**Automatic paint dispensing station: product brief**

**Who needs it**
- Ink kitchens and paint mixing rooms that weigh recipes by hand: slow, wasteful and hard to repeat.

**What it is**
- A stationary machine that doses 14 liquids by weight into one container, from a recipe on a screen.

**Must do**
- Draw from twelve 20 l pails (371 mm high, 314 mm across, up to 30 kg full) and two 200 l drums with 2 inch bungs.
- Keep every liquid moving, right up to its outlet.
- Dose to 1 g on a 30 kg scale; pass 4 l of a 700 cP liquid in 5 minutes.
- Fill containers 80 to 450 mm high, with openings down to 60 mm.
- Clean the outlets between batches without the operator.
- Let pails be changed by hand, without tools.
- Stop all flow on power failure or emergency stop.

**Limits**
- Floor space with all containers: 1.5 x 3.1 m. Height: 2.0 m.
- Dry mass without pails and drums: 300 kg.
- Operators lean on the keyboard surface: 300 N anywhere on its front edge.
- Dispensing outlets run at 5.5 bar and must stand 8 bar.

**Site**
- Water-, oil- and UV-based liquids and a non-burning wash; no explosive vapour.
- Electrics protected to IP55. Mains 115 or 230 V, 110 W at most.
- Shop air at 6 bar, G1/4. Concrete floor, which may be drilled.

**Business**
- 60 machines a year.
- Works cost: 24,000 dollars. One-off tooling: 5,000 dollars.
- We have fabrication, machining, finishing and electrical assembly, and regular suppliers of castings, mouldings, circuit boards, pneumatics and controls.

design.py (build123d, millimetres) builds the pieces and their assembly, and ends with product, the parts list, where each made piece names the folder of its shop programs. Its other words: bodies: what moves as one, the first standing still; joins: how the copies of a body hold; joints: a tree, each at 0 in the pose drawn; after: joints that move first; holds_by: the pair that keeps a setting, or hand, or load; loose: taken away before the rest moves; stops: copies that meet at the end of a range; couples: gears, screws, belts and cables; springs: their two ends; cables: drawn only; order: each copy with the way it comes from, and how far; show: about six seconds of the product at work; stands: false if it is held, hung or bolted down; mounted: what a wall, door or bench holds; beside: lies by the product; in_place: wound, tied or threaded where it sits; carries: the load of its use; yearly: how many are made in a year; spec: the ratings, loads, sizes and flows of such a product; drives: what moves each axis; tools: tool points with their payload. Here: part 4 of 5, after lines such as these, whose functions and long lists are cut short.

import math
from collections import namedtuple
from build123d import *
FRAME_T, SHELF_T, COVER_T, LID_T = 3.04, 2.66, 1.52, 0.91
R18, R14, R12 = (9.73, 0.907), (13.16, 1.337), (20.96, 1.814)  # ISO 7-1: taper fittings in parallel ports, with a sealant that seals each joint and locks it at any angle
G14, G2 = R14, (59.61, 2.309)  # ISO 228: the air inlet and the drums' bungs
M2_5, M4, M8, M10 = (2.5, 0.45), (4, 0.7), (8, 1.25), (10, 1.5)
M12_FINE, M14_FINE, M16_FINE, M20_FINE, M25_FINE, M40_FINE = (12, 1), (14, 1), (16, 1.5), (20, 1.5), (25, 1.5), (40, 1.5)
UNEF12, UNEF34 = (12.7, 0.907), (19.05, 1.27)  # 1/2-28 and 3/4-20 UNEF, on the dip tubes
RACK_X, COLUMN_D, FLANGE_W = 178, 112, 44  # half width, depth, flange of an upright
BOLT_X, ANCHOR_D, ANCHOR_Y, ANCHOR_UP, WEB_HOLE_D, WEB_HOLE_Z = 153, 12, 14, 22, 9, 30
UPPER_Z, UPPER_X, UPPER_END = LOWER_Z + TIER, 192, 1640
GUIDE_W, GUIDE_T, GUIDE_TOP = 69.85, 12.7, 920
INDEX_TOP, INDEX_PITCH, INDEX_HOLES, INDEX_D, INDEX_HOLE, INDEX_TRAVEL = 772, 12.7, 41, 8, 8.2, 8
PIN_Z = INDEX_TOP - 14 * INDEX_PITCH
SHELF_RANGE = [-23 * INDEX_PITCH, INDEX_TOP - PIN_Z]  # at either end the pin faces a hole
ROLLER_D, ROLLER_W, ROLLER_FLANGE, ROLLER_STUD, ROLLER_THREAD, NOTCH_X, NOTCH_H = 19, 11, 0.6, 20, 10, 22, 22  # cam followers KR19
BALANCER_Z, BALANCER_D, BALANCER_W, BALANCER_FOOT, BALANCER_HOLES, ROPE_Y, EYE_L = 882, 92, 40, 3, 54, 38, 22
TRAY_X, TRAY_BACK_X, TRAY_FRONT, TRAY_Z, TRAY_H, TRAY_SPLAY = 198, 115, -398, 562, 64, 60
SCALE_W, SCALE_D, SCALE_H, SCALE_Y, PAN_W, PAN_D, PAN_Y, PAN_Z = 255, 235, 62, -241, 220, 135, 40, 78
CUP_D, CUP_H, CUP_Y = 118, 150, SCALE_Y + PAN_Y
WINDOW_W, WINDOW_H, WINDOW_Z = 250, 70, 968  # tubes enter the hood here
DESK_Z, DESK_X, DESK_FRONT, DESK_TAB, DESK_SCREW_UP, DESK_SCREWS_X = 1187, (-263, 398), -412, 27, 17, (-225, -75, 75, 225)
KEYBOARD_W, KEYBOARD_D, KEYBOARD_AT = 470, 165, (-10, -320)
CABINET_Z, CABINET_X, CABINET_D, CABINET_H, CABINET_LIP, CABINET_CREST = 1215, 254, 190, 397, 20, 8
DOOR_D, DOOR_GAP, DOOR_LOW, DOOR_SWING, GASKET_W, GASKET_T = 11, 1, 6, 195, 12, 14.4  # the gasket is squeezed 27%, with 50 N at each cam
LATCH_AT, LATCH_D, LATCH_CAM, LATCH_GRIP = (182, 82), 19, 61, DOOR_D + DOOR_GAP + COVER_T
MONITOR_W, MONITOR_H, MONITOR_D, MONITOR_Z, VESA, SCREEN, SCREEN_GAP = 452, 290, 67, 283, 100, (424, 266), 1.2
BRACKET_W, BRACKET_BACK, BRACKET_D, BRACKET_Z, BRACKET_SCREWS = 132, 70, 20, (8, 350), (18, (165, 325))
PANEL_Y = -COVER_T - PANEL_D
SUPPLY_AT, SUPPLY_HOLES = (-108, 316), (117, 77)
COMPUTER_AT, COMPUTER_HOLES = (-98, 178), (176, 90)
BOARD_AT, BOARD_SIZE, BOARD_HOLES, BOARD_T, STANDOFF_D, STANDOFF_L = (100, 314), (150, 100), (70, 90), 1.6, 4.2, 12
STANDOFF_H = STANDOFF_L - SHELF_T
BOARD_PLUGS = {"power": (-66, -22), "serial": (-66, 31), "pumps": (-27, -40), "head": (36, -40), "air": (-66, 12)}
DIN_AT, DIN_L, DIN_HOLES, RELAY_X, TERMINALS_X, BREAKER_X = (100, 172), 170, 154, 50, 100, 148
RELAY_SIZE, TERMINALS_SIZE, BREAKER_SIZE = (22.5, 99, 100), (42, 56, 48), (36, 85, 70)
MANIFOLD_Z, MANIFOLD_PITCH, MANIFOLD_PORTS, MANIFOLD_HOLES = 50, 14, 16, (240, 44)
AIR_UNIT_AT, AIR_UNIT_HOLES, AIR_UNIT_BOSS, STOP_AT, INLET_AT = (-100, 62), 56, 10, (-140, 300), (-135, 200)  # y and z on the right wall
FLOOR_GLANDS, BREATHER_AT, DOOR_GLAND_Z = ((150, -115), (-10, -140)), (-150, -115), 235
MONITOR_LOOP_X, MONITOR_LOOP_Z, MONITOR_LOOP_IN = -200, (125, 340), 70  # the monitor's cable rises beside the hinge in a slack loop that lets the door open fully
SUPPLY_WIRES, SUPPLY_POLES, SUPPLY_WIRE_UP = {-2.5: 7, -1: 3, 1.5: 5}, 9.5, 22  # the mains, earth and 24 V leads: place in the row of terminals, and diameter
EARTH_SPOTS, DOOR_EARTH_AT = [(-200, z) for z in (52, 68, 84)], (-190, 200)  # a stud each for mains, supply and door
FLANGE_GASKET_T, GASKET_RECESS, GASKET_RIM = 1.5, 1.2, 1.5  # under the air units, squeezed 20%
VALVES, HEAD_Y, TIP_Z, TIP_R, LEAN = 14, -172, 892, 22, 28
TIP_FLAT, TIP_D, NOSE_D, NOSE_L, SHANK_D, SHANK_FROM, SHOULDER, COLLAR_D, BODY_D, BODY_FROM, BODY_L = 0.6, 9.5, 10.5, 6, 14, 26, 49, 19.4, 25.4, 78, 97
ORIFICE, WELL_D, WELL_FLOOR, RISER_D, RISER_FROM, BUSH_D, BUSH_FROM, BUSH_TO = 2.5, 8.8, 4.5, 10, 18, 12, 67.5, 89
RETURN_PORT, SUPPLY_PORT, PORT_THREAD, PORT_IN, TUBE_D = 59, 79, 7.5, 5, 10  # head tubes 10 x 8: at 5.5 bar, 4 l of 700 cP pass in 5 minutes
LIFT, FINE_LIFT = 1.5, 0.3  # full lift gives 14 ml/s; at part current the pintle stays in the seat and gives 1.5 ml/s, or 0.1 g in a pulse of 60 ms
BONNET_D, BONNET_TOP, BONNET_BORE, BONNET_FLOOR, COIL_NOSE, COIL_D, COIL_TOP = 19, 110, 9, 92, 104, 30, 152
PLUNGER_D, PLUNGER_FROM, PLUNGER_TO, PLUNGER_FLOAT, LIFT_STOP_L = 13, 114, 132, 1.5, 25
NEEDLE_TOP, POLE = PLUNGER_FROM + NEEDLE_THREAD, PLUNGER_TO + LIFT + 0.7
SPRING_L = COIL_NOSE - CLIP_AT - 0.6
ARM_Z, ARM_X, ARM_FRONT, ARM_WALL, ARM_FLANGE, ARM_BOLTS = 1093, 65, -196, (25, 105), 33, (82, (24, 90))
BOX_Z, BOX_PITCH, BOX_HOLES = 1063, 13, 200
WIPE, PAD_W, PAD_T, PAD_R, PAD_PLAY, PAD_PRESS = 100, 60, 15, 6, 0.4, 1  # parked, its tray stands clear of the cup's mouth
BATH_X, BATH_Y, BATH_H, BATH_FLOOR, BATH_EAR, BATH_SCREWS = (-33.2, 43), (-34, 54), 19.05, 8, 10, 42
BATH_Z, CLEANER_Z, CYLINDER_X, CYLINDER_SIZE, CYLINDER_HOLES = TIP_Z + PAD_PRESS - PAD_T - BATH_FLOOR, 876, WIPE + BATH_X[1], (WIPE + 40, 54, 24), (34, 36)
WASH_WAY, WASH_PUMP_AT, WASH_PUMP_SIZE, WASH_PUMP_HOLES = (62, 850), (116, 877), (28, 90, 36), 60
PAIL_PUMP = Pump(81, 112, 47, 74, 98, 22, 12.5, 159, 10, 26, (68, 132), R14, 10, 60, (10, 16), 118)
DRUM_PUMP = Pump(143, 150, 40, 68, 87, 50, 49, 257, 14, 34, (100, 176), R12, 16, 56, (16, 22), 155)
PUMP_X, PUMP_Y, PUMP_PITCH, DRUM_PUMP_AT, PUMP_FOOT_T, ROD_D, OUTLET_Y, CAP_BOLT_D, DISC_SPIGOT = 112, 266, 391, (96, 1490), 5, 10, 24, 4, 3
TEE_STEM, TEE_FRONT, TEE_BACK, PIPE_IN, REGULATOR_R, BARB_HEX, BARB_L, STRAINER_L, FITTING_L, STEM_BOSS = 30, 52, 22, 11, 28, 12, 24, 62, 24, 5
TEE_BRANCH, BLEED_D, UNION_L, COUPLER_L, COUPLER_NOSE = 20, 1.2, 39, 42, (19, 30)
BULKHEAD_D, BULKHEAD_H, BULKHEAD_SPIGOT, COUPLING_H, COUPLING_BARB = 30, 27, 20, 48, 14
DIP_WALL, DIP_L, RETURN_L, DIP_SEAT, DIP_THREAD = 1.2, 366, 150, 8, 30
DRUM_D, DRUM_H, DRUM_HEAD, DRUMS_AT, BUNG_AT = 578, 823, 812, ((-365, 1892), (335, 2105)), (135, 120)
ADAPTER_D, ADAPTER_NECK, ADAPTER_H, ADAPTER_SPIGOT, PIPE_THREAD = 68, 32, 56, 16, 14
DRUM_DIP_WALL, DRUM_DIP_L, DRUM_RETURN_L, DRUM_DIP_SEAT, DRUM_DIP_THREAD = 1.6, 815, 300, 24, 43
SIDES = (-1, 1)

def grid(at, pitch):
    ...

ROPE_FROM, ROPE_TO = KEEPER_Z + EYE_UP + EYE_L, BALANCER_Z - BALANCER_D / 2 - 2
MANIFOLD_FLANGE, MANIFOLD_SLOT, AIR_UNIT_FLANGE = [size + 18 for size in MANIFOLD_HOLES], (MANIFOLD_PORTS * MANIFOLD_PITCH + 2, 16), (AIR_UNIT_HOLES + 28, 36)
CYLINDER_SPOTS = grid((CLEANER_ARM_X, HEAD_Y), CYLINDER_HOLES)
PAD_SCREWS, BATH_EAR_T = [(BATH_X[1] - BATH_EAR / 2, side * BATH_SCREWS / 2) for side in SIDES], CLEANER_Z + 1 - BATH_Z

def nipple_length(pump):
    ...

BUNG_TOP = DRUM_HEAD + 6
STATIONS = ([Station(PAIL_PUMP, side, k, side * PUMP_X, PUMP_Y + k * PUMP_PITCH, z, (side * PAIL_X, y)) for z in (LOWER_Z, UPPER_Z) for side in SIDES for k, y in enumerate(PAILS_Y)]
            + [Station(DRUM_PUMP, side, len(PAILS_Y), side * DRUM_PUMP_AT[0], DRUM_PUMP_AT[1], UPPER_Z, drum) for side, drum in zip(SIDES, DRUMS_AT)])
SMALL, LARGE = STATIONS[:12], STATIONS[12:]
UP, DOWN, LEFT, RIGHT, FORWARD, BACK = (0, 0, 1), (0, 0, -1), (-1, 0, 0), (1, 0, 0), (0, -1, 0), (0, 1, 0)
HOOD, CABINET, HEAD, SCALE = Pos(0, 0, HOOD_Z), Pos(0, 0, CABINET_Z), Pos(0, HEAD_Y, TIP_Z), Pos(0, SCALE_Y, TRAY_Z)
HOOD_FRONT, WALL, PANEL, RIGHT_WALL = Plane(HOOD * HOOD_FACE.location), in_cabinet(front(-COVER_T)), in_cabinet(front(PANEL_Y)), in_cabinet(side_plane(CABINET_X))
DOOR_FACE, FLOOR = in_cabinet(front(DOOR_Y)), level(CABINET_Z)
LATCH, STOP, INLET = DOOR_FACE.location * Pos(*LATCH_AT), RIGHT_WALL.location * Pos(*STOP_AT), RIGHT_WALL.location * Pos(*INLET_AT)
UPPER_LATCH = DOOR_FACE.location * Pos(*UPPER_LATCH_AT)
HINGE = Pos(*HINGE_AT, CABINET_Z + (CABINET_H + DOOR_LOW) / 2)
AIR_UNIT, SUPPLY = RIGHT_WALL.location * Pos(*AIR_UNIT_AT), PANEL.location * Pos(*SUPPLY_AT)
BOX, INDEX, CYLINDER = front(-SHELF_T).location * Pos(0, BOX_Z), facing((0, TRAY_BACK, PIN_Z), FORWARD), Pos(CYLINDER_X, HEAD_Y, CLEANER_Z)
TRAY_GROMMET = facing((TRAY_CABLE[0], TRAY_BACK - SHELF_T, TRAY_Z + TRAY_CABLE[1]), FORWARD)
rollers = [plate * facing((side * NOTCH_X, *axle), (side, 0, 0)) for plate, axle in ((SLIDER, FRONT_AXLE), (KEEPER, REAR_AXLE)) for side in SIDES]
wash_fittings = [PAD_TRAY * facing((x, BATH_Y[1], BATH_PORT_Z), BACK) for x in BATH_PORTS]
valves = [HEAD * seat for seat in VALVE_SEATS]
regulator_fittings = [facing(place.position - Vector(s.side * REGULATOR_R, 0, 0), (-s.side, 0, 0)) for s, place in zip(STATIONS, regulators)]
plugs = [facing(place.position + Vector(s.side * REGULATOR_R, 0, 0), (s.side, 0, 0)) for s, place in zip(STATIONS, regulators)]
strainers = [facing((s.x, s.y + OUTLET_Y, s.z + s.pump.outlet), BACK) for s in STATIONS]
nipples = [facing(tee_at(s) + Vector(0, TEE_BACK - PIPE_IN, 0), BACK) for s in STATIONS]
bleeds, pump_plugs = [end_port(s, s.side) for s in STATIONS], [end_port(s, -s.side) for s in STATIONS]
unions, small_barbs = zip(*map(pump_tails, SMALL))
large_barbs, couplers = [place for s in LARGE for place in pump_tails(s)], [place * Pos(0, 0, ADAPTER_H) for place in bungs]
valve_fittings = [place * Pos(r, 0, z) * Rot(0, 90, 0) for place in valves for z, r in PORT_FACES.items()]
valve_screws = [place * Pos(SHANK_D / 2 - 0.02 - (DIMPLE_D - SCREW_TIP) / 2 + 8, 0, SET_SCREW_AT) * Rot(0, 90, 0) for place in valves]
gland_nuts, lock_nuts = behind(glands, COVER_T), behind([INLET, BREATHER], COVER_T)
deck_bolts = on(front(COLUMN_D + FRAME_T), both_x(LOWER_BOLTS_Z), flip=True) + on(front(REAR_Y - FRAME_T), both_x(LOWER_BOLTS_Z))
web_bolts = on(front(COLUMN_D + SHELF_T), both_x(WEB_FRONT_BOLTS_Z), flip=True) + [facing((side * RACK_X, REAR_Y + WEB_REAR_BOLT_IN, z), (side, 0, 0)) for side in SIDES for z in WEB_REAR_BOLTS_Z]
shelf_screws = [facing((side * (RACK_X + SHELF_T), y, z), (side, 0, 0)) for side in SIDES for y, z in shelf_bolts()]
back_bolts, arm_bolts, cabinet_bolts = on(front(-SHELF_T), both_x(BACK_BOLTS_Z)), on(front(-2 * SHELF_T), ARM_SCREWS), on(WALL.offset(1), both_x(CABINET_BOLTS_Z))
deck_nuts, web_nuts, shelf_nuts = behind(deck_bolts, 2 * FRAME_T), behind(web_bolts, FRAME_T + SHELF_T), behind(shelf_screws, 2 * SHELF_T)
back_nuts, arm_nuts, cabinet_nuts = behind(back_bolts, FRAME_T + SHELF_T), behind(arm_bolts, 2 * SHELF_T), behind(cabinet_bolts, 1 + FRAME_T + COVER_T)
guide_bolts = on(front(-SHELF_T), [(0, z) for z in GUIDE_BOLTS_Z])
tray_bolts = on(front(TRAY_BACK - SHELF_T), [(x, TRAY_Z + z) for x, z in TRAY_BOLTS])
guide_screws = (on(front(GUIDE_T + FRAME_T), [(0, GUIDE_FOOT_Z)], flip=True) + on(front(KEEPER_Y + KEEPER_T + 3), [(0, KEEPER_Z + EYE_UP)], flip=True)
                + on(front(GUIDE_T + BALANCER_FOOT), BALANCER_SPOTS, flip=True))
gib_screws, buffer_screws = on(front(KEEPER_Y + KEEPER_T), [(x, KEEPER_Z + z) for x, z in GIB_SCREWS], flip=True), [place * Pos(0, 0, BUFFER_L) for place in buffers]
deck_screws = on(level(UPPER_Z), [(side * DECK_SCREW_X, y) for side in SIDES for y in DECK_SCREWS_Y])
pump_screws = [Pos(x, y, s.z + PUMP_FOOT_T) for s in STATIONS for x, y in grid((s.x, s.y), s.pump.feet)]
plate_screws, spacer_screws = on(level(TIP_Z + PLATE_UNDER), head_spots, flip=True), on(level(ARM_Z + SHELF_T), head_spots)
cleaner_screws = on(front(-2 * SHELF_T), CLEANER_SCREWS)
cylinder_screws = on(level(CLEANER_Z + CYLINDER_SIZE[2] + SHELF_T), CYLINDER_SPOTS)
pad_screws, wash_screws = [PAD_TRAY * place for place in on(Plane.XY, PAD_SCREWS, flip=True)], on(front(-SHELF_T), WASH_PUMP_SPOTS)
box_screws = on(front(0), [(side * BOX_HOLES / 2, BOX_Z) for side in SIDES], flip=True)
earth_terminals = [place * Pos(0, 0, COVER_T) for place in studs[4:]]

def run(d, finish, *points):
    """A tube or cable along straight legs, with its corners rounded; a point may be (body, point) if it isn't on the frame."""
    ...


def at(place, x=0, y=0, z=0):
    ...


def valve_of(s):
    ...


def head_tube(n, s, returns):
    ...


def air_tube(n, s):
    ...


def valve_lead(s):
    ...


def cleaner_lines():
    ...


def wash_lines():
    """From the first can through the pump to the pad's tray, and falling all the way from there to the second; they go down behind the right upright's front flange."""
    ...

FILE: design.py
def cabinet_wiring():
    p = lambda x, z, out: at(PANEL.location, x, z, out)
    door = lambda x, z, out: ("door", at(DOOR_FACE.location, x, z, out))
    lead = lambda pole, off=0, out=SUPPLY_WIRE_UP: at(SUPPLY, 73 + off, SUPPLY_POLES * pole, out)
    boss = lambda side, up=0, off=0: at(AIR_UNIT, side * AIR_UNIT_BOSS, up, -14 - off)
    plug = lambda k, off=0: p(COMPUTER_AT[0] + 88 + off, COMPUTER_AT[1] - 30 + 20 * k, 28)
    board = lambda name, out=STANDOFF_H + BOARD_T + 10: p(BOARD_AT[0] + BOARD_PLUGS[name][0], BOARD_AT[1] + BOARD_PLUGS[name][1], out)
    din = lambda x, size, end, off=0: p(x, DIN_AT[1] + end * (size[1] / 2 + off), 0.4 * size[2])
    relay = lambda dx, end, off=0: din(RELAY_X + dx, RELAY_SIZE, end, off)
    terminal = lambda dx, end, off=0: din(TERMINALS_X + dx, TERMINALS_SIZE, end, off)
    breaker = lambda end, off=0: din(BREAKER_X, BREAKER_SIZE, end, off)
    (mains_earth, supply_earth, strap, door_earth), (trunk, serial), (live, earth, direct) = earth_terminals, FLOOR_GLANDS, SUPPLY_WIRES
    socket, loop_x, z = at(SCALE, 70, SCALE_D / 2, 22), RACK_X - 22, WINDOW_Z - 25
    return [
        run(7, "black rubber", at(INLET, z=-20), at(INLET, z=-70), p(BREAKER_X, 246, 100), breaker(1, 32), breaker(1)),  # mains to the breaker
        run(7, "black rubber", breaker(-1), breaker(-1, 30), p(BREAKER_X - 20, 100, 125), lead(live, 38, 125), lead(live, 38), lead(live)),  # breaker to the supply
        run(3, "green plastic", at(INLET, 0, -4, -20), at(INLET, 0, -4, -45), p(170, 92, 140), p(-150, 92, 140), at(mains_earth, 40, 0, 40), at(mains_earth, 36, 0, 2.5), at(mains_earth, 20, 0, 2.5)),  # earth to its stud
        run(3, "green plastic", lead(earth), lead(earth, 24), lead(earth, 24, 85), at(supply_earth, 40, 0, 100), at(supply_earth, 36, 0, 2.5), at(supply_earth, 20, 0, 2.5)),  # supply's earth
        run(3, "green plastic", at(strap, 20, 0, 2.5), at(strap, 36, 0, 2.5), at(strap, 30, 0, 60), p(-225, 60, 120), door(-150, DOOR_EARTH_AT[1] - 60, -40),
            ("door", at(door_earth, 42, 0, 2.5)), ("door", at(door_earth, 20, 0, 2.5))),  # door's earth
        run(5, "red plastic", lead(direct), lead(direct, 30), lead(direct, 30, 70), p(TERMINALS_X, 245, 70), terminal(0, 1, 30), terminal(0, 1)),  # 24 V to the terminals
        run(5, "red plastic", terminal(-12, 1), terminal(-12, 1, 50), p(30, 250, 19), plug(3, 26), plug(3)),  # computer's supply
        run(4, "red plastic", terminal(-12, -1), terminal(-12, -1, 42), relay(6, -1, 20), relay(6, -1)),  # safety relay's supply
        run(5, "red plastic", relay(-6, 1), relay(-6, 1, 22), board("power", 80), board("power")),  # logic supply, switched coil supply and the relay's report
        run(5, "yellow plastic", at(STOP, z=-47), at(STOP, z=-80), p(RELAY_X + 30, 250, 95), relay(6, 1, 26), relay(6, 1)),  # stop button, two channels
        run(4, "grey rubber", relay(-4, -1), relay(-4, -1, 26), p(150, 96, 70), boss(-1, -2.5, 35), boss(-1, -2.5)),  # dump valve
        run(4, "grey rubber", boss(-1, 2.5), boss(-1, 2.5, 22), boss(-1, 180, 22), board("air", 62), board("air")),  # pressure switch
        run(4, "grey rubber", board("serial"), board("serial", 55), plug(2, 26) + Vector(0, -30, 30), plug(2, 24), plug(2)),  # RS-232 to the computer
        run(9, "grey rubber", board("pumps"), board("pumps", 112), p(100, MANIFOLD_Z + 16, 112), at(WALL.location, 91, MANIFOLD_Z + 16, 66)),  # 16 manifold coils
        run(10, "grey rubber", board("head"), board("head", trunk[1] * -1 + PANEL_Y), (*trunk, CABINET_Z + 150), (*trunk, BOX_Z + 90), (trunk[0] + 25, -14, BOX_Z), at(BOX, BOX_HOLES / 2 + 22, 0, 11)),  # 14 valves, 2 reed switches
        run(8, "blue plastic", boss(1, 0, -1), boss(1, 0, 40), at(WALL.location, 170, MANIFOLD_Z, 14), at(WALL.location, MANIFOLD_FLANGE[0] / 2 - 1, MANIFOLD_Z, 14)),  # air to the manifold
        run(10, "black rubber", plug(1), plug(1, 36), *[p(x, MONITOR_LOOP_Z[0], 120) for x in (26, MONITOR_LOOP_X)], *[door(x, MONITOR_LOOP_Z[1], -MONITOR_LOOP_IN) for x in (MONITOR_LOOP_X, MONITOR_LOOP_X / 2)],
            door(0, DOOR_GLAND_Z, -MONITOR_LOOP_IN), door(0, DOOR_GLAND_Z, BRACKET_D - 8)),  # monitor's video and supply
        run(7, "grey rubber", *[("shelf", point) for point in (socket, socket + Vector(0, 36, 0), at(TRAY_GROMMET, z=36), at(TRAY_GROMMET, z=-70), at(TRAY_GROMMET, z=-70) - Vector(0, 0, 130))],
            (loop_x + 8, 70, socket.Z - 186), (loop_x + 8, 70, z), (100, 50, z),
            (100, -30, z), (120, -60, ARM_Z + 40), (100, serial[1], ARM_Z + 58), (*serial, ARM_Z + 58), (*serial, CABINET_Z + 90), plug(0, 24) + Vector(0, -45, 0), plug(0, 26), plug(0)),  # scale's RS-232 and supply, with a slack loop
    ]


# ---------------------------------------------------------------- product

def made(name, material="stainless steel 304", finish="stainless steel", **more):
    return {name: {"folder": name.lower().replace(" ", "_"), "material": material, "finish": finish, **more}}


def bought(name, sold_as, material, finish, grams, *threads, **more):
    return {name: {"bought": sold_as, "material": material, "finish": finish, "grams": grams, **({"threads": list(threads)} if threads else {}), **more}}


def male(size, start, end):
    return {"male": True, "d": size[0], "pitch": size[1], "from": (0, 0, start) if isinstance(start, (int, float)) else start, "to": (0, 0, end) if isinstance(end, (int, float)) else end}


def female(size, start, end):
    return {**male(size, start, end), "male": False}


def tapped(d, spots, start, end):
    return [female((d, {3: 0.5, 4: 0.7, 5: 0.8}[d]), (*spot, start), (*spot, end)) for spot in spots]


def pump_pieces(kind, pump, size, grams):
    """The pump is bought whole; its balls, air spool and the diaphragms' rims are drawn as parts of the pieces that hold them."""
    z, sold, gap = pump.outlet, f"pneumatic double diaphragm pump with air motor, Rp{size} ports, 1.3 to 8.2 bar", TEE_STEM - STEM_BOSS - TEE_BRANCH
    return {**bought(f"{kind} pump body", sold, "PP-GF30", "black plastic", 0.36 * grams),
            **bought(f"{kind} pump inlet manifold", sold, "acetal (POM)", "#62625f plastic", 0.12 * grams, female(pump.port, (-pump.end, 0, pump.inlet), (PIPE_IN + 1 - pump.end, 0, pump.inlet))),
            **bought(f"{kind} pump casing", sold, "acetal (POM)", "#62625f plastic", 0.39 * grams, female(pump.port, (0, OUTLET_Y, z), (0, OUTLET_Y - PIPE_IN - 1, z)),
                     *[female(pump.port, (side * (pump.end + STEM_BOSS), 0, z), (side * (pump.end + STEM_BOSS - PIPE_IN - 1), 0, z)) for side in SIDES]),
            **bought(f"{kind} pump rod", sold, "stainless steel 316", "stainless steel", 0.12 * grams),
            **bought(f"{kind} pump plug", sold, "acetal (POM)", "#62625f plastic", 0.001 * grams, male(pump.port, 0, 1 - PIPE_IN)),
            **bought(f"{kind} pump disc", f"push-in cover cap {pump.disc} for a hole of {pump.disc - 8}", "PP", "#d8201c plastic", 0.005 * grams),
            **bought(f"{kind} bleed nipple", f"hexagon nipple R{size} with orifice {BLEED_D}{SEALED}", "stainless steel 316", "stainless steel", round(0.15 * pump.port[0] ** 2),
                     male(pump.port, 0, -PIPE_IN), male(pump.port, gap, gap + PIPE_IN)),
            **bought(f"{kind} return tee", f"pipe tee Rp1/2 x Rp{size} x Rp{size}", "stainless steel 316", "stainless steel", 190, female(pump.port, (TEE_BRANCH, 0, 0), (TEE_BRANCH - PIPE_IN - 1, 0, 0)),
                     female(pump.port, (0, -TEE_FRONT, 0), (0, PIPE_IN + 1 - TEE_FRONT, 0)), female(R12, (0, TEE_BACK, 0), (0, TEE_BACK - PIPE_IN - 1, 0)))}


def latch_pieces(name, handle, material, finish, lock=""):
    sold = f"quarter-turn latch with {handle}{lock}, cam {LATCH_CAM}, IP65"
    return {**bought(f"{name} barrel", sold, "zinc", "black paint", 45, male((LATCH_D, 1), 0, -12)), **bought(f"{name} {handle}", sold, material, finish, 45),
            **bought(f"{name} cam", sold, "zinc steel", "zinc steel", 55), **bought(f"{name} nut", sold, "zinc steel", "zinc steel", 7, female((LATCH_D, 1), 0, 4))}


def hose_name(s, returns):
    return f"{('Suction', 'Return')[returns]} hose {('left', 'right')[s.side > 0]} {('front', 'middle', 'rear', 'drum')[s.k]}"


def hose(s, returns):
    return f"{hose_name(s, returns)}-{1 + (s.pump is PAIL_PUMP and s.z == UPPER_Z)}"


def named(piece, count, first=1):
    return [f"{piece}-{k}" for k in range(first, first + count)]


def one(*pieces):
    return [f"{piece}-1" for piece in pieces]


def of_pump(n, piece, count=1):
    """The copies of a piece in the pump of station n, counted from 0."""
    return named(f"{('Pail', 'Drum')[n >= len(SMALL)]} pump {piece}", count, n % len(SMALL) * count + 1)


def put(copies, way=UP, travel=60):
    return {"put": [copies] if isinstance(copies, str) else copies, "from": way, "travel": travel}


def moved(copies, *path):
    return {"put": [copies] if isinstance(copies, str) else copies, "path": path}


def group(name, *steps):
    return {"group": name, "steps": list(steps)}

def axial(piece, places, first=1, travel=30):
    """Steps that put copies in along their own axes; those that come the same way go in together."""
    ways = {}
    for name, place in zip(named(piece, len(places), first), places):
        ways.setdefault(tuple(round(v, 4) + 0 for v in place.z_axis.direction), []).append(name)
    return [put(names, way, travel) for way, names in ways.items()]


def bolted(first, bolts, nuts, room=16):
    return axial("Frame bolt", bolts, first) + axial("Frame nut", nuts, first, room)


def fit_pumps(first, count):
    """The pumps of one deck, with their pipework."""
    circuits, kind, k = range(first, first + count), ("Pail", "Drum")[first >= len(SMALL)], first % len(SMALL)
    own = lambda piece, places, per=1, start=first: axial(piece, places[per * first:per * (first + count)], per * start + 1)
    tails = [("Suction union", unions), ("Small hose barb", small_barbs)] if kind == "Pail" else []
    return [put([copy for n in circuits for piece in ("body", "casing", "inlet manifold", "rod", "plug") for copy in of_pump(n, piece)]),
            *[moved([of_pump(n, "disc", 2)[end] for n in circuits], (4 - 8 * end, 0, 0), (0, -120, 0)) for end in (0, 1)], *own("Pump screw with thread lock", pump_screws, 4),
            *own(("Strainer", "Drum strainer")[kind == "Drum"], strainers, 1, k), *own(f"{kind} bleed nipple", bleeds, 1, k),
            *[put([f"{kind} return tee-{k + n - first + 1}" for n in circuits if STATIONS[n].side == side], (side, 0, 0)) for side in SIDES],
            *own(("Short nipple", "Long nipple")[kind == "Drum"], nipples, 1, k), put(named(f"{kind} back pressure valve", count, k + 1), BACK, 30), *own("Port plug", plugs),
            *own("Return fitting", regulator_fittings), *([step for tail in tails for step in own(*tail)] or axial("Large hose barb", large_barbs))]


def build_column(name, end, feet, tie, rails, inward):
    return group(name, put(f"{end} upright left-1"), put(f"{end} upright right-1", RIGHT), put(tie, DOWN, 60), put(feet, DOWN, 20), moved(rails, Vector(inward) * 20, (0, 0, 1600)))


def build_valve(k):
    """Coil, spring and needle make one cartridge, which screws into the bonnet."""
    way, name = valves[k].z_axis.direction, lambda piece: f"{piece}-{k + 1}"
    return [group(f"bush {k + 1}", put(name("Valve bush")), put(name("Flow tube"), -way), put(name("Bush seal"), way, 10), put(name("Needle seal"), way, 10)),
            group(f"stem {k + 1}", put([name("Solenoid coil"), name("Solenoid plunger")]), put(name("Valve spring"), -way, 20), put(name("Valve needle"), -way, 35),
                  put(name("Needle clip"), -valves[k].x_axis.direction, 20), put(name("Lift stop screw"), way, 30), put(name("Lift stop nut"), way, 10)),
            group(f"valve {k + 1}", put(name("Valve body")), put(name("Valve seat"), way, BODY_L), put(f"@bush {k + 1}", way, BODY_L), *axial("Valve fitting", valve_fittings[2 * k:2 * k + 2], 2 * k + 1, 10),
                  put(name("Valve bonnet"), way, 20), put(f"@stem {k + 1}", way, 115)),
            put(f"@valve {k + 1}", way, 60)]


def build_lid(k):
    first = 2 * k + 1
    return group(f"lid {k + 1}", put(f"Lid-{k + 1}"), put(f"Lid handle-{k + 1}"), put(named("Lid bulkhead", 2, first)), put(named("Lock nut", 2, first + len(lock_nuts)), DOWN),
                 put([f"Pail dip tube-{k + 1}", f"Pail return tube-{k + 1}"], DOWN), put(named("Lid coupling", 2, first) + named("Coupling lever", 2, first)))


def with_nuts(sheet, way=DOWN, *then):
    """Presses a frame sheet's clinch nuts in."""
    return group(sheet[:-2].lower(), put(sheet), put(FRAME_NUTS[sheet], way, 10), *then)


FRAME_NUTS = {f"{sheet}-1": named("Frame clinch nut", count, first)
              for sheet, first, count in (("Lower deck", 1, 24), ("Upper deck", 25, 32), ("Side web left", 57, 5), ("Side web right", 62, 5), ("Back plate", 67, 2))}
CIRCUITS, PAILS = range(len(STATIONS)), range(len(SMALL))
INDEX_SOLD, SCALE_SOLD, MONITOR_SOLD = "index plunger M16x1.5, pin 8, travel 8, no rest position", "bench scale 30 kg x 1 g, RS-232, 24 V 2 W", "monitor 20 inch, VESA 100, 24 V 20 W"
HINGE_SOLD, STOP_SOLD = "continuous hinge 380 x 22 with loose pin, stainless, weld-on", "latching mushroom stop switch, 22 mm hole, 40 mm head, twist release, 2 NC, 24 V 6 A, IP65"
COIL_SOLD, CYLINDER_SOLD = "proportional pull solenoid 30 x 42, 24 V 12 W, 18 N over 2.2 mm", "twin-rod guided air cylinder 12 x 100, 135 N at 6 bar, with two reed switches, IP67"
SEALED = ", fitted with thread sealant"
COUPLING_SOLD = f"lid coupling with ball valve and crimp ferrule, R1/4 to 10 mm hose{SEALED}"  # it parts by hand for a change of pails, and its lever shuts it; drawn as one, open
COUPLER_SOLD, ROLLER_SOLD = f"quick coupling with shut-off and crimp ferrule, R1/2 to 16 mm hose{SEALED}", "cam follower KR19, sealed needle rollers, stud M8"
BALANCER_SOLD, SUPPLY_SOLD = "spring balancer 80 to 120 N, set to 97 N, rope travel 600", "enclosed power supply 24 V 150 W, 6.5 A, 159 x 97 x 30, with IP20 terminal cover"
REGULATOR_THREADS = [female(R12, Vector(way) * REGULATOR_R, Vector(way) * (REGULATOR_R - PIPE_IN - 1)) for way in (FORWARD, LEFT, RIGHT)]
AWAY = Vector(0, -4, 1).normalized()  # lifted and drawn toward the operator


def doses():
    """One circuit after the other: its pump strokes while its valve is wide open, and goes back during the fine flow."""
    steps, last = [], {}
    for n, s in enumerate(STATIONS, 1):
        valve = f"valve {valve_of(s) + 1}"
        steps += [{"move": {**last, valve: LIFT, f"pump {n}": s.pump.stroke / 2}, "seconds": 0.12}, {"move": {valve: FINE_LIFT, f"pump {n}": 0}, "seconds": 0.1}]
        last = {valve: 0}
    return steps + [{"move": last, "seconds": 0.1}]


product = {
    "name": "Gravimetric paint dispenser",
    "yearly": 60,
    "pieces": {
        **{k: v for name in ("Front upright left", "Front upright right", "Rear upright left", "Rear upright right", "Foot plate", "Column tie", "Slotted rail", "Lower deck", "Upper deck", "Side web left",
                             "Side web right", "Pail shelf", "Gusset left", "Gusset right", "Guide foot", "Tray frame", "Tray top", "Tray rib", "Back plate", "Hood", "Hood bar", "Keyboard shelf",
                             "Keyboard shelf floor", "Cabinet shell", "Cabinet floor", "Cabinet roof", "Door", "Head bracket", "Cleaner bracket", "Lid", "Lid handle") for k, v in made(name).items()},
        **{k: v for vessel, thread, length in (("Pail", UNEF12, DIP_THREAD), ("Drum", UNEF34, DRUM_DIP_THREAD)) for job in ("dip", "return")
           for k, v in made(f"{vessel} {job} tube", "stainless steel 316", threads=[male(thread, 0, -length)]).items()},
        **made("Flow tube", "stainless steel 316"),
        **made("Valve body", "stainless steel 316", threads=[female(M14_FINE, BODY_L, BUSH_TO)]),
        **made("Valve seat", "PTFE", "white plastic"),
        **made("Valve bonnet", "stainless steel 316", threads=[male(M14_FINE, BUSH_TO, BODY_L - 2)]),
        **made("Valve needle", "stainless steel 316"),
        **made("Valve bush", "PTFE", "white plastic"),
        **made("Valve spring", "stainless steel 304"),
        **made("Guide bar", "steel C45", "blackened steel"),
        **made("Slider plate", "aluminium 6061-T6", "aluminium"),
        **made("Slider keeper", "aluminium 6061-T6", "aluminium"),
        **made("Pad tray", "aluminium 6061-T6", "aluminium"),
        **made("Head plate", "aluminium 6061-T6", "aluminium"),
        **made("Head spacer", "aluminium 6061-T6", "aluminium"),
        **made("Slider gib", "acetal (POM)", "light grey plastic"),
        **made("Lid bulkhead", "acetal (POM)", "black plastic", threads=[female(UNEF12, -BULKHEAD_SPIGOT, DIP_SEAT)]),
        **made("Drum adapter", "acetal (POM)", "black plastic", threads=[female(UNEF34, -ADAPTER_SPIGOT, DRUM_DIP_SEAT)]),
        **made("Monitor bracket", "steel DC01", "black paint"),
        **made("Mounting panel", "galvanised steel DX51D", "zinc steel"),
        **made("Manifold gasket", "rubber EPDM", "black rubber"),
        **made("Air unit gasket", "rubber EPDM", "black rubber"),
        **made("Cleaner pad", "foam", "yellow foam"),
        **made("Controller board", "FR4", "green"),
        **made("Keyboard shelf gusset"),
        **made("Keyboard shelf arm"),
        **{name: {"bought": size, "finish": "stainless steel"} for name, size in (
            ("Frame bolt", "ISO4017 M8x20"), ("Frame nut", "ISO7040 M8"), ("Deck screw with thread lock", "ISO7380 M6x12"), ("Short cap screw", "ISO4762 M6x12"), ("Gib screw with thread lock", "ISO4762 M6x50"), ("Head screw", "ISO4762 M6x25"),
            ("Pump screw with thread lock", "ISO4762 M6x12"), ("Hood screw", "ISO7380 M5x8"), ("Air unit screw", "ISO7380 M5x10"), ("Unit screw", "ISO7380 M4x8"), ("Board screw", "ISO7380 M3x6"), ("Clinch nut", "CLINCH M5"), ("Stud", "STUD M5x12"),
            ("Stud nut", "ISO4032 M5"), ("Lift stop screw", "ISO4026 M4x25"), ("Lift stop nut", "ISO4035 M4"), ("Needle clip", "DIN6799 2.3"),
            ("Short bolt with thread lock", "ISO4017 M8x16"), ("Bracket screw with thread lock", "ISO7380 M5x8"), ("Pad screw with thread lock", "ISO7380 M4x12"),
            ("Buffer screw with thread lock", "ISO4762 M6x25"), ("Anchor nut", "ISO4032 M10"), ("Anchor washer", "ISO7089 M10"),
            ("Frame clinch nut", "CLINCH M6"), ("Panel clinch nut", "CLINCH M4"), ("Board standoff", "STANDOFF M3x12"))},
        **bought("Valve set screw with thread lock", "set screw with cone point ISO 4027 M4x8", "stainless steel 304", "stainless steel", 0.5, male(M4, 0, -6.5)),
        **bought("Floor anchor", "wedge anchor M10 x 80", "stainless steel 316", "stainless steel", 14, male(M10, 0, ANCHOR_UP - 1)),
        **bought("Roller stud", ROLLER_SOLD, "bearing steel 100Cr6", "steel", 17, male(M8, ROLLER_THREAD - ROLLER_STUD, -ROLLER_STUD)),
        **bought("Roller", ROLLER_SOLD, "bearing steel 100Cr6", "steel", 13),
        **bought("Shelf buffer", "rubber buffer 20 x 16 on a steel sleeve, for M6", "rubber NBR", "black rubber", 8),
        **bought("Balancer", BALANCER_SOLD, "steel", "black paint", 1200),
        **bought("Balancer rope", BALANCER_SOLD, "stainless steel 316", "stainless steel", 4),
        **bought("Rope eye", BALANCER_SOLD, "stainless steel 316", "stainless steel", 8),
        "Sealing washer": {"bought": "NYLON M5"},
        **bought("Sealing ring", "flat sealing ring DIN 7603 8 x 12 x 1, copper, for M8", "copper", "copper", 0.5),
        "Bush seal": {"bought": "ORING 9.5x1.5", "material": "rubber FKM"},
        "Needle seal": {"bought": "ORING 3x1.5", "material": "rubber FKM"},
        **bought("Deck grommet", "rubber grommet for a 35 mm hole, 35 x 28, 3 mm panel", "rubber EPDM", "black rubber", 4),
        **bought("Cable grommet", "slit rubber grommet for a 35 mm hole, 35 x 28, 2.7 mm panel", "rubber EPDM", "black rubber", 4),
        **bought("Window trim", "rubber edge trim for 3 mm sheet", "rubber EPDM", "black rubber", 25),
        **bought("Door gasket", "soft polyurethane foam gasket 12 x 14.4, 10 kPa at 25%, foamed on the door", "foam", "black foam", 45),
        **bought("Index plunger body", INDEX_SOLD, "zinc steel", "blackened steel", 35, male(M16_FINE, -1, -26)),
        **bought("Index plunger pin", INDEX_SOLD, "steel", "black", 35),
        **bought("Scale case", SCALE_SOLD, "ABS", "white plastic", 1900),
        **bought("Scale load cell", SCALE_SOLD, "aluminium", "aluminium", 200),
        **bought("Scale pan", SCALE_SOLD, "stainless steel 304", "stainless steel", 620),
        **bought("Scale keypad", SCALE_SOLD, "PC", "#173a85 plastic", 20),
        **bought("Cup", "mixing cup 1.4 l", "PP", "#d2d2d6 plastic", 70, prop=True),
        **bought("Keyboard", "wireless keyboard", "ABS", "#3a3a3a plastic", 750),
        **bought("Hinge fixed leaf", HINGE_SOLD, "stainless steel 304", "stainless steel", 48),
        **bought("Hinge door leaf", HINGE_SOLD, "stainless steel 304", "stainless steel", 35),
        **bought("Hinge pin", HINGE_SOLD, "stainless steel 304", "stainless steel", 14),
        **latch_pieces("Latch", "knob", "PA6-GF30", "black plastic", " and key lock"),
        **latch_pieces("Upper latch", "lever", "zinc", "black paint"),
        **bought("Monitor case", MONITOR_SOLD, "ABS", "#262626 plastic", 2600, *tapped(4, grid((0, 0), (VESA, VESA)), 0, 10)),
        **bought("Monitor screen", MONITOR_SOLD, "glass", "white", 900),
        **bought("Earth ring terminal", "ring terminal M5, 2.5 mm2", "copper", "tin", 1.5),
        **bought("Power supply", SUPPLY_SOLD, "aluminium", "aluminium", 480, *tapped(3, grid((0, 0), SUPPLY_HOLES), 0, 4)),
        **bought("Terminal cover", SUPPLY_SOLD, "PC V0", "grey plastic", 6),
        **bought("Computer", "fanless box computer, two RS-232 ports, 24 V 25 W", "aluminium", "dark grey paint", 1300),
        **bought("DIN rail", "DIN rail 35 x 7.5 x 170", "zinc steel", "zinc steel", 55),
        **bought("Safety relay", "safety relay 24 V, two channels, 6 A, with rail clip", "PA6", "yellow plastic", 190),
        **bought("Terminal block", "terminal block, 8 ways, 24 A, with rail clip", "PA6", "grey plastic", 75),
        **bought("Circuit breaker", "two-pole isolator and circuit breaker 230 V 6 A, with rail clip", "PA6", "light grey plastic", 230),
        **bought("Solenoid manifold", "pneumatic manifold, 16 solenoid valves 24 V 1 W with regulators, sealed flange with two exhaust silencers", "aluminium", "aluminium", 2200, *tapped(5, grid((0, 0), MANIFOLD_HOLES), GASKET_RECESS, 12)),
        **bought("Air service unit", "air filter 50 um with drain, regulator, gauge, pressure switch and dump valve 24 V 2 W, G1/4, IP65", "aluminium", "light grey paint", 520,
                 female(G14, (AIR_UNIT_FLANGE[0] / 2, 0, 22), (AIR_UNIT_FLANGE[0] / 2 - 12, 0, 22)), *tapped(5, [(side * AIR_UNIT_HOLES / 2, 0) for side in SIDES], GASKET_RECESS, 12)),
        **bought("Emergency stop body", STOP_SOLD, "PA6", "yellow plastic", 14, male((22, 1.5), -0.5, -13)),
        **bought("Emergency stop head", STOP_SOLD, "PA6", "red plastic", 14),
        **bought("Emergency stop contacts", STOP_SOLD, "PA6", "grey plastic", 32, female((22, 1.5), -COVER_T, -13)),
        **bought("Mains inlet", "sealed mains inlet socket 250 V 10 A, three poles, M20, IP67", "PA6", "black plastic", 22, male(M20_FINE, 0, -12)),
        **{k: v for gland, nut, thread, grams in (("Cable gland", "Gland nut", M40_FINE, 45), ("Door gland", "Door gland nut", M25_FINE, 20))
           for sold in [f"split cable gland M{thread[0]} x 1.5 with split lock nut and an insert for its cable, nylon, IP67"]
           for k, v in (bought(gland, sold, "PA6", "light grey plastic", grams, male(thread, 0, -9)) | bought(nut, sold, "PA6", "light grey plastic", grams / 9, female(thread, 0, 6))).items()},
        **bought("Breather", "breather plug M20 x 1.5 with baffle and sealing ring, IP66", "PA6", "light grey plastic", 9, male(M20_FINE, 0, -9)),
        **bought("Lock nut", "lock nut M20 x 1.5, nylon", "PA6", "light grey plastic", 2, female(M20_FINE, 0, 6)),
        **bought("Solenoid coil", COIL_SOLD, "steel", "zinc steel", 175, male(M12_FINE, COIL_NOSE, BONNET_TOP), female(M4, COIL_TOP, POLE)),
        **bought("Solenoid plunger", COIL_SOLD, "stainless steel 430", "stainless steel", 19, female(M2_5, PLUNGER_FROM, NEEDLE_TOP + 2)),
        **bought("Valve fitting", f"round push-in fitting R1/8, 10 mm tube, hexagon socket, 10 bar{SEALED}", "stainless steel 316", "stainless steel", 20, male(R18, 0, -PORT_IN)),
        **bought("Wash fitting", f"round push-in fitting R1/8, 8 mm tube, hexagon socket, 10 bar{SEALED}", "stainless steel 316", "stainless steel", 16, male(R18, 0, -PORT_IN)),
        **bought("Return fitting", f"round push-in fitting R1/2, 10 mm tube, hexagon socket, 10 bar{SEALED}", "stainless steel 316", "stainless steel", 60, male(R12, 0, -PIPE_IN)),
        **bought("Wash pump", "air-driven shot dispenser, 10 ml a stroke, spring return, with check valves and push-in ports", "acetal (POM)", "black plastic", 130,
                 *tapped(4, [(0, side * WASH_PUMP_HOLES / 2) for side in SIDES], 0, -8)),
        **bought("Wash can", "canister 2.5 l with pierced cap", "HDPE", "white plastic", 140),
        **bought("Distribution box", "distribution box with 16 M8 sockets and plugs, brass inserts, 24 V, IP67", "PBT-GF30", "black plastic", 260, *tapped(4, [(side * BOX_HOLES / 2, 0) for side in SIDES], 0, 10)),
        **bought("Cleaner cylinder", CYLINDER_SOLD, "aluminium", "aluminium", 340, *tapped(4, [(x - CYLINDER_X, y - HEAD_Y) for x, y in CYLINDER_SPOTS], CYLINDER_SIZE[2], CYLINDER_SIZE[2] - 9)),
        **bought("Cleaner rods", CYLINDER_SOLD, "stainless steel 304", "stainless steel", 120, *tapped(4, [(x - BATH_X[1], y) for x, y in PAD_SCREWS], 1, 10)),
        **pump_pieces("Pail", PAIL_PUMP, "1/4", 1500),
        **pump_pieces("Drum", DRUM_PUMP, "1/2", 4100),
        **{k: v for name, pump in (("Short nipple", PAIL_PUMP), ("Long nipple", DRUM_PUMP)) for length in [nipple_length(pump)]
           for k, v in bought(name, f"pipe nipple R1/2 x {length}{SEALED}", "stainless steel 316", "stainless steel", round(1.2 * length), male(R12, 0, 15), male(R12, length, length - 15)).items()},
        **bought("Pail back pressure valve", "back-pressure valve, three ports Rp1/2, 1 to 6 bar", "PVC", "black plastic", 380, *REGULATOR_THREADS),
        **bought("Drum back pressure valve", "back-pressure valve, three ports Rp1/2, 1 to 8 bar", "PVC", "#3a3fc4 plastic", 380, *REGULATOR_THREADS),
        **bought("Port plug", f"hexagon head plug R1/2{SEALED}", "brass", "brass", 36, male(R12, 0, 1 - PIPE_IN)),
        **bought("Strainer", f"in-line strainer R1/4 to 10 mm push-in, 100 um mesh{SEALED}", "stainless steel 316", "stainless steel", 70, male(R14, 0, -PIPE_IN)),
        **bought("Drum strainer", f"in-line strainer R1/2 to 10 mm push-in, 100 um mesh{SEALED}", "stainless steel 316", "stainless steel", 100, male(R12, 0, -PIPE_IN)),
        **bought("Suction union", f"swivel hose union R1/4 x 10 with crimp ferrule{SEALED}", "stainless steel 316", "stainless steel", 150, male(R14, 0, -PIPE_IN)),
        **bought("Small hose barb", f"crimp hose tail R1/4 x 10 with ferrule{SEALED}", "stainless steel 316", "stainless steel", 40, male(R14, 0, -PIPE_IN)),
        **bought("Large hose barb", f"crimp hose tail R1/2 x 16 with ferrule{SEALED}", "stainless steel 316", "stainless steel", 75, male(R12, 0, -PIPE_IN)),
        **bought("Drum coupler plug", COUPLER_SOLD, "stainless steel 316", "stainless steel", 65, male(R12, 0, -PIPE_IN)),
        **bought("Drum coupler socket", COUPLER_SOLD, "stainless steel 316", "stainless steel", 130),
        **bought("Lid coupling", COUPLING_SOLD, "PP", "white plastic", 24, male(R14, 0, -PIPE_IN)),
        **bought("Coupling lever", COUPLING_SOLD, "PP", "#c0281e plastic", 3),
        **{k: v for s in STATIONS for returns in (0, 1) for k, v in bought(hose_name(s, returns), "reinforced hose {} x {}, cut to length".format(*s.pump.hose), "rubber NBR", "#c0281e rubber",
                                                                          (40, 65)[returns] if s.pump is PAIL_PUMP else 240, tube=s.pump.hose[1]).items()},
        **bought("Pail", "steel pail 20 l", "steel DC01", "#17357a paint", 1500, prop=True),
        **bought("Pail bail", "steel pail 20 l", "zinc steel", "zinc steel", 65, prop=True),
        **bought("Drum", "tight-head steel drum 200 l", "steel DC01", "#2b2b29 paint", 17000,
                 *[female(G2, (side * BUNG_AT[0], side * BUNG_AT[1], BUNG_TOP), (side * BUNG_AT[0], side * BUNG_AT[1], BUNG_TOP - ADAPTER_SPIGOT)) for side in SIDES]),  # the user's, like the pails, but screwed to its adapters
    },
    "bodies": {
        "frame": [],
        "shelf": one("Slider plate", "Slider keeper", "Index plunger body", "Tray frame", "Tray top", "Cable grommet", "Scale case", "Scale load cell", "Scale pan", "Scale keypad", "Rope eye")
                 + named("Tray rib", 2) + named("Slider gib", 2) + named("Gib screw with thread lock", 6) + named("Short bolt with thread lock", 4) + named("Roller stud", 4) + ["Short cap screw-2"],
        **{f"roller {k}": [copy] for k, copy in enumerate(named("Roller", 4), 1)},
        "index pin": one("Index plunger pin"),
        "cup": one("Cup"),
        "keyboard": one("Keyboard"),
        "door": one("Door", "Door gasket", "Hinge door leaf", "Latch barrel", "Latch nut", "Upper latch barrel", "Upper latch nut", "Monitor bracket", "Monitor case", "Monitor screen")
                + named("Bracket screw with thread lock", 4) + named("Sealing washer", 4) + named("Clinch nut", 4, 5)
                + named("Unit screw", 4, 7) + ["Stud-8", "Stud nut-8", "Earth ring terminal-4", "Door gland-1", "Door gland nut-1"],
        "latch": one("Latch knob", "Latch cam"),
        "upper latch": one("Upper latch lever", "Upper latch cam"),
        "stop button": one("Emergency stop head"),
        "cleaner": one("Cleaner rods", "Pad tray", "Cleaner pad") + named("Pad screw with thread lock", 2) + named("Wash fitting", 2),
        **{f"needle {k}": [f"Valve needle-{k}", f"Needle clip-{k}", f"Solenoid plunger-{k}"] for k in range(1, VALVES + 1)},
        **{f"pump rod {n + 1}": of_pump(n, "rod") for n in CIRCUITS},
    },
    "joins": [  # all welds are TIG
        *[[upright, other, "weld"] for k, upright in enumerate(one("Front upright left", "Front upright right", "Rear upright left", "Rear upright right"))
          for other in [f"Foot plate-{k + 1}", f"Column tie-{k // 2 + 1}", *(named("Slotted rail", 3) if k < 2 else named("Slotted rail", 2, 4))]],
        *[[f"Pail shelf-{k}", f"Gusset {hand}-{k}", "weld"] for k in (1, 2) for hand in ("left", "right")],
        *[[f"{a}-1", f"{b}-1", "weld"] for a, b in (("Column tie", "Guide foot"), ("Tray frame", "Tray top"), ("Hood", "Hood bar"), ("Keyboard shelf", "Keyboard shelf floor"),
                                                    ("Cabinet shell", "Cabinet floor"), ("Cabinet shell", "Cabinet roof"), ("Cabinet shell", "Hinge fixed leaf"), ("Door", "Hinge door leaf"))],
        *[[rib, piece, "weld"] for rib in named("Tray rib", 2) for piece in one("Tray frame", "Tray top")],
        *[[f"Keyboard shelf gusset-{k}", piece, "weld"] for k in (1, 2) for piece in ("Back plate-1", f"Keyboard shelf arm-{k}")],
        *[[f"Clinch nut-{k}", "Hood-1" if k <= 4 else "Monitor bracket-1", "press"] for k in range(1, 9)],
        *[[nut, sheet, "press"] for sheet, nuts in FRAME_NUTS.items() for nut in nuts],
        *[[piece, "Mounting panel-1", "press"] for piece in named("Panel clinch nut", 6) + named("Board standoff", 6)],
        *[[f"Stud-{k}", "Cabinet shell-1" if k <= 7 else "Door-1", "press"] for k in range(1, 9)],
        *[[unit, "DIN rail-1", "clamp"] for unit in one("Safety relay", "Terminal block", "Circuit breaker")],
        *[[disc, *of_pump(n, "casing"), "press"] for n in CIRCUITS for disc in of_pump(n, "disc", 2)],
        ["Door gasket-1", "Door-1", "glue"],  # the foam sticks to the door as it sets
        ["Cleaner pad-1", "Pad tray-1", "rests"], ["Scale case-1", "Tray top-1", "rests"],
        *[[f"{a}-{k}", f"{b}-{k}", "press"] for k in range(1, VALVES + 1) for a, b in (("Valve seat", "Valve body"), ("Valve bush", "Valve body"), ("Flow tube", "Valve bush"))],
        *[join for k in range(1, len(SMALL) + 1) for join in ([f"Lid handle-{k}", f"Lid-{k}", "weld"], [f"Lid-{k}", f"Pail-{k}", "rests"])],
        *[[f"Pail-{k}", f"Pail shelf-{1 + (k > 9)}", "rests"] for k in range(7, 13)],
        *[[hose(s, r), end, "crimp"] for n, s in enumerate(SMALL) for r, tail in enumerate(("Suction union", "Small hose barb")) for end in (f"{tail}-{n + 1}", f"Lid coupling-{2 * n + r + 1}")],
        *[[hose(s, r), f"{end}-{2 * n + r + 1}", "crimp"] for n, s in enumerate(LARGE) for r in (0, 1) for end in ("Large hose barb", "Drum coupler socket")],
    ],
    "joints": [
        {"name": "index", "type": "slide", "on": "shelf", "moves": "index pin", "at": INDEX.position, "axis": FORWARD, "range": [0, INDEX_TRAVEL]},  # the plunger's own spring pushes it in
        {"name": "shelf", "type": "slide", "on": "frame", "moves": "shelf", "at": (0, GUIDE_T / 2, PIN_Z), "axis": UP, "range": SHELF_RANGE, "after": {"index": INDEX_TRAVEL},
         "holds_by": ["Index plunger pin-1", "Guide bar-1"]},  # it is set with the scale empty; its top settings are for containers lower than the cup
        *[{"name": f"roller {k}", "type": "hinge", "on": "shelf", "moves": f"roller {k}", "at": at(place, z=ROLLER_FLANGE + ROLLER_W / 2), "axis": RIGHT} for k, place in enumerate(rollers, 1)],
        {"name": "cup", "type": "slide", "on": "shelf", "moves": "cup", "at": (0, CUP_Y, TRAY_Z + PAN_Z), "axis": AWAY, "range": [0, 300], "loose": True},
        {"name": "keyboard", "type": "slide", "on": "frame", "moves": "keyboard", "at": (*KEYBOARD_AT, DESK_Z), "axis": AWAY, "range": [0, 520], "loose": True},
        {"name": "latch", "type": "hinge", "on": "door", "moves": "latch", "at": LATCH.position, "axis": FORWARD, "range": [0, 90]},
        {"name": "upper latch", "type": "hinge", "on": "door", "moves": "upper latch", "at": UPPER_LATCH.position, "axis": FORWARD, "range": [0, 90]},
        {"name": "door", "type": "hinge", "on": "frame", "moves": "door", "at": HINGE.position, "axis": DOWN, "range": [0, DOOR_SWING], "after": {"latch": 90, "upper latch": 90}, "holds_by": "hand"},
        {"name": "stop button", "type": "slide", "on": "frame", "moves": "stop button", "at": STOP.position, "axis": LEFT, "range": [0, 5]},
        {"name": "cleaner", "type": "slide", "on": "frame", "moves": "cleaner", "at": at(CYLINDER, z=9), "axis": LEFT, "range": [0, WIPE]},
        *[{"name": f"valve {k}", "type": "slide", "on": "frame", "moves": f"needle {k}", "at": at(place, z=BUSH_TO), "axis": place.z_axis.direction, "range": [0, LIFT]} for k, place in enumerate(valves, 1)],
        *[{"name": f"pump {n}", "type": "slide", "on": "frame", "moves": f"pump rod {n}", "at": (s.x, s.y, s.z + s.pump.axis), "axis": RIGHT, "range": [-s.pump.stroke / 2, s.pump.stroke / 2]}
          for n, s in enumerate(STATIONS, 1)],
    ],
    "couples": [{"follows": f"roller {k}", "drive": "shelf", "between": [f"Roller-{k}", "Guide bar-1"], "friction": True} for k in range(1, len(rollers) + 1)],
    "stops": [*[{"joint": "shelf", "at": end, "between": ["Slider keeper-1", f"Shelf buffer-{k}"]} for k, end in enumerate(SHELF_RANGE, 1)],
              *[{"joint": f"valve {k}", "at": lift, "between": [f"{a}-{k}", f"{b}-{k}"]} for k in range(1, VALVES + 1)
                for lift, a, b in ((0, "Valve needle", "Valve seat"), (LIFT, "Solenoid plunger", "Lift stop screw"))]],
    "springs": [{"copy": "Balancer rope-1", "from": ["shelf", (0, ROPE_Y, ROPE_FROM)], "to": ["frame", (0, ROPE_Y, ROPE_TO)]},
                *[{"copy": f"Valve spring-{k}", "from": [f"needle {k}", at(place, z=COIL_NOSE - SPRING_L)], "to": ["frame", at(place, z=COIL_NOSE)]} for k, place in enumerate(valves, 1)]],
    "drives": [
        *[{"joint": f"valve {k}", "by": [f"Solenoid coil-{k}", f"Solenoid plunger-{k}"], "rated": 18, "peak": 22, "speed": 100} for k in range(1, VALVES + 1)],
        *[{"joint": f"pump {n + 1}", "by": of_pump(n, "body") + of_pump(n, "rod"), "rated": (2000, 4000)[s.pump is DRUM_PUMP], "peak": (2700, 5400)[s.pump is DRUM_PUMP],
           "speed": (100, 140)[s.pump is DRUM_PUMP]} for n, s in enumerate(STATIONS)],
        {"joint": "cleaner", "by": one("Cleaner cylinder", "Cleaner rods"), "rated": 60, "peak": 135, "speed": 160},  # rated: with its regulators at 2.7 bar
    ],
    "tools": [{"on": "Scale pan-1", "at": (0, HEAD_Y, TRAY_Z + PAN_Z), "payload_kg": 30}],
    "carries": [{"on": ["Scale pan-1"], "newtons": 300}, {"on": ["Pail shelf-1"], "newtons": 900}, {"on": ["Pail shelf-2"], "newtons": 900}, {"on": ["Keyboard shelf-1"], "newtons": 300}],
    # The rack is narrow: bare it would tip at 10 degrees, with full pails on one shelf at 4. It is bolted down: the holes are marked through its feet and drilled with the rack aside, and it is shimmed level before the nuts are drawn
    "stands": False, "mounted": named("Floor anchor", 4) + named("Foot plate", 4),
    "beside": named("Pail", 6) + named("Drum", 2),  # the containers stand on the floor, joined to the rack by their hoses alone
    # Rails: mains 115/230 V, by a plug that is also the machine's disconnect, 6 A breaker -> power supply. 24 V, 6.5 A: computer 1 A, monitor and scale 1 A through it, safety relay 0.1 A, controller logic 0.1 A (its 5 V is made on the board).
    # Switched 24 V, 2 A, behind the safety relay: 14 valve coils of 0.5 A, one at a time (registers U3, U4 and MOSFETs Q1 to Q14 -> head cable -> distribution box -> valve leads); 16 manifold coils of 0.04 A
    # for 14 pumps and the cleaner (U5, U6 and Q15 to Q30 -> manifold cable); dump valve 0.08 A (its own cable from the relay). The stop button's two NC contacts drop the relay.
    # The registers are reloaded over SPI every 50 us, which pulses a valve's coil at 200 Hz: the duty sets its lift, full for the bulk and a fifth for the last grams.
    # Inputs: two reed switches (head cable), pressure switch (air cable), relay's report (power cable); the scale and the controller each have an RS-232 line to the computer.
    # The head tubes and wash lines carry liquid, the 6 mm tubes and the blue one air; they are tied in bundles, and drawn crossing where they lie side by side
    "cables": [*[head_tube(n, s, returns) for n, s in enumerate(STATIONS) for returns in (0, 1)], *[air_tube(n, s) for n, s in enumerate(STATIONS)],
               *[valve_lead(s) for s in STATIONS], *cleaner_lines(), *wash_lines(), *cabinet_wiring()],
    "order": [
        build_column("front column", "Front", named("Foot plate", 2), "Column tie-1", named("Slotted rail", 3), FORWARD),
        build_column("rear column", "Rear", named("Foot plate", 2, 3), "Column tie-2", named("Slotted rail", 2, 4), BACK),
        *map(with_nuts, one("Lower deck", "Upper deck", "Side web left", "Side web right")),
        with_nuts("Back plate-1", BACK, put(named("Keyboard shelf gusset", 2), FORWARD), put(named("Keyboard shelf arm", 2))),
        put("@front column"), put("Guide foot-1"), put("@lower deck", BACK), put("@rear column", BACK), *bolted(1, deck_bolts, deck_nuts, 45), put(named("Deck grommet", 6)), *fit_pumps(0, 6),
        put("@side web left", LEFT, 200), put("@side web right", RIGHT, 200), *[moved(named("Frame bolt", 3, first), (0, 30, 0), (inward, 0, 0)) for first, inward in ((9, 40), (12, -40))],
        *axial("Frame nut", web_nuts[:6], 9), *bolted(15, web_bolts[6:], web_nuts[6:], 45),
        *[step for k, way in ((1, LEFT), (2, RIGHT)) for step in (group(f"shelf {k}", put(f"Pail shelf-{k}"), put([f"Gusset left-{k}", f"Gusset right-{k}"], DOWN)), put(f"@shelf {k}", way))],
        *bolted(21, shelf_screws, shelf_nuts, 60), put("@upper deck"), *axial("Deck screw with thread lock", deck_screws), put(named("Deck grommet", 8, 7)), *fit_pumps(6, 6), *fit_pumps(12, 2),

        group("slider", put("Slider plate-1"), put(named("Slider gib", 2), BACK), put("Slider keeper-1", BACK), *axial("Gib screw with thread lock", gib_screws, 1, 55),
              *[put([f"Roller stud-{k}", f"Roller-{k}"], place.z_axis.direction, 50) for k, place in enumerate(rollers, 1)]),
        group("guide", put("Guide bar-1"), put("@slider", UP, 470), put(one("Index plunger body", "Index plunger pin"), FORWARD), put(named("Shelf buffer", 2), BACK),
              *axial("Buffer screw with thread lock", buffer_screws), put(one("Balancer", "Balancer rope", "Rope eye"), BACK), *axial("Short cap screw", guide_screws[1:], 2)),
        put("@guide", FORWARD, 130), *axial("Short cap screw", guide_screws[:1]),
        put("@back plate", FORWARD), put(["Window trim-1", "Cable grommet-2"], FORWARD), *bolted(37, back_bolts, back_nuts), *axial("Short bolt with thread lock", guide_bolts, 5),
        put("Wash pump-1", BACK, 40), *axial("Unit screw", wash_screws, 17),
        group("tray", put("Tray frame-1"), put("Tray top-1"), put(named("Tray rib", 2), DOWN, 70), put("Cable grommet-1", FORWARD, 20)), put("@tray", FORWARD), *axial("Short bolt with thread lock", tray_bolts),

        group("head", put("Head plate-1"), put(named("Head spacer", 4)), *axial("Head screw", plate_screws), *[step for k in range(VALVES) for step in build_valve(k)], *axial("Valve set screw with thread lock", valve_screws),
              put("Head bracket-1"), *axial("Short cap screw", spacer_screws, len(guide_screws) + 1)),
        put("Distribution box-1", FORWARD), *axial("Unit screw", box_screws, 11), put("@head", FORWARD), *bolted(41, arm_bolts, arm_nuts),
        group("cleaner", put(one("Cleaner cylinder", "Cleaner rods")), put("Cleaner bracket-1"), put("Pad tray-1", DOWN), *axial("Unit screw", cylinder_screws, 13),
              *axial("Pad screw with thread lock", pad_screws), *axial("Wash fitting", wash_fittings), put("Cleaner pad-1")),
        put("@cleaner", FORWARD), *axial("Deck screw with thread lock", cleaner_screws, 11),
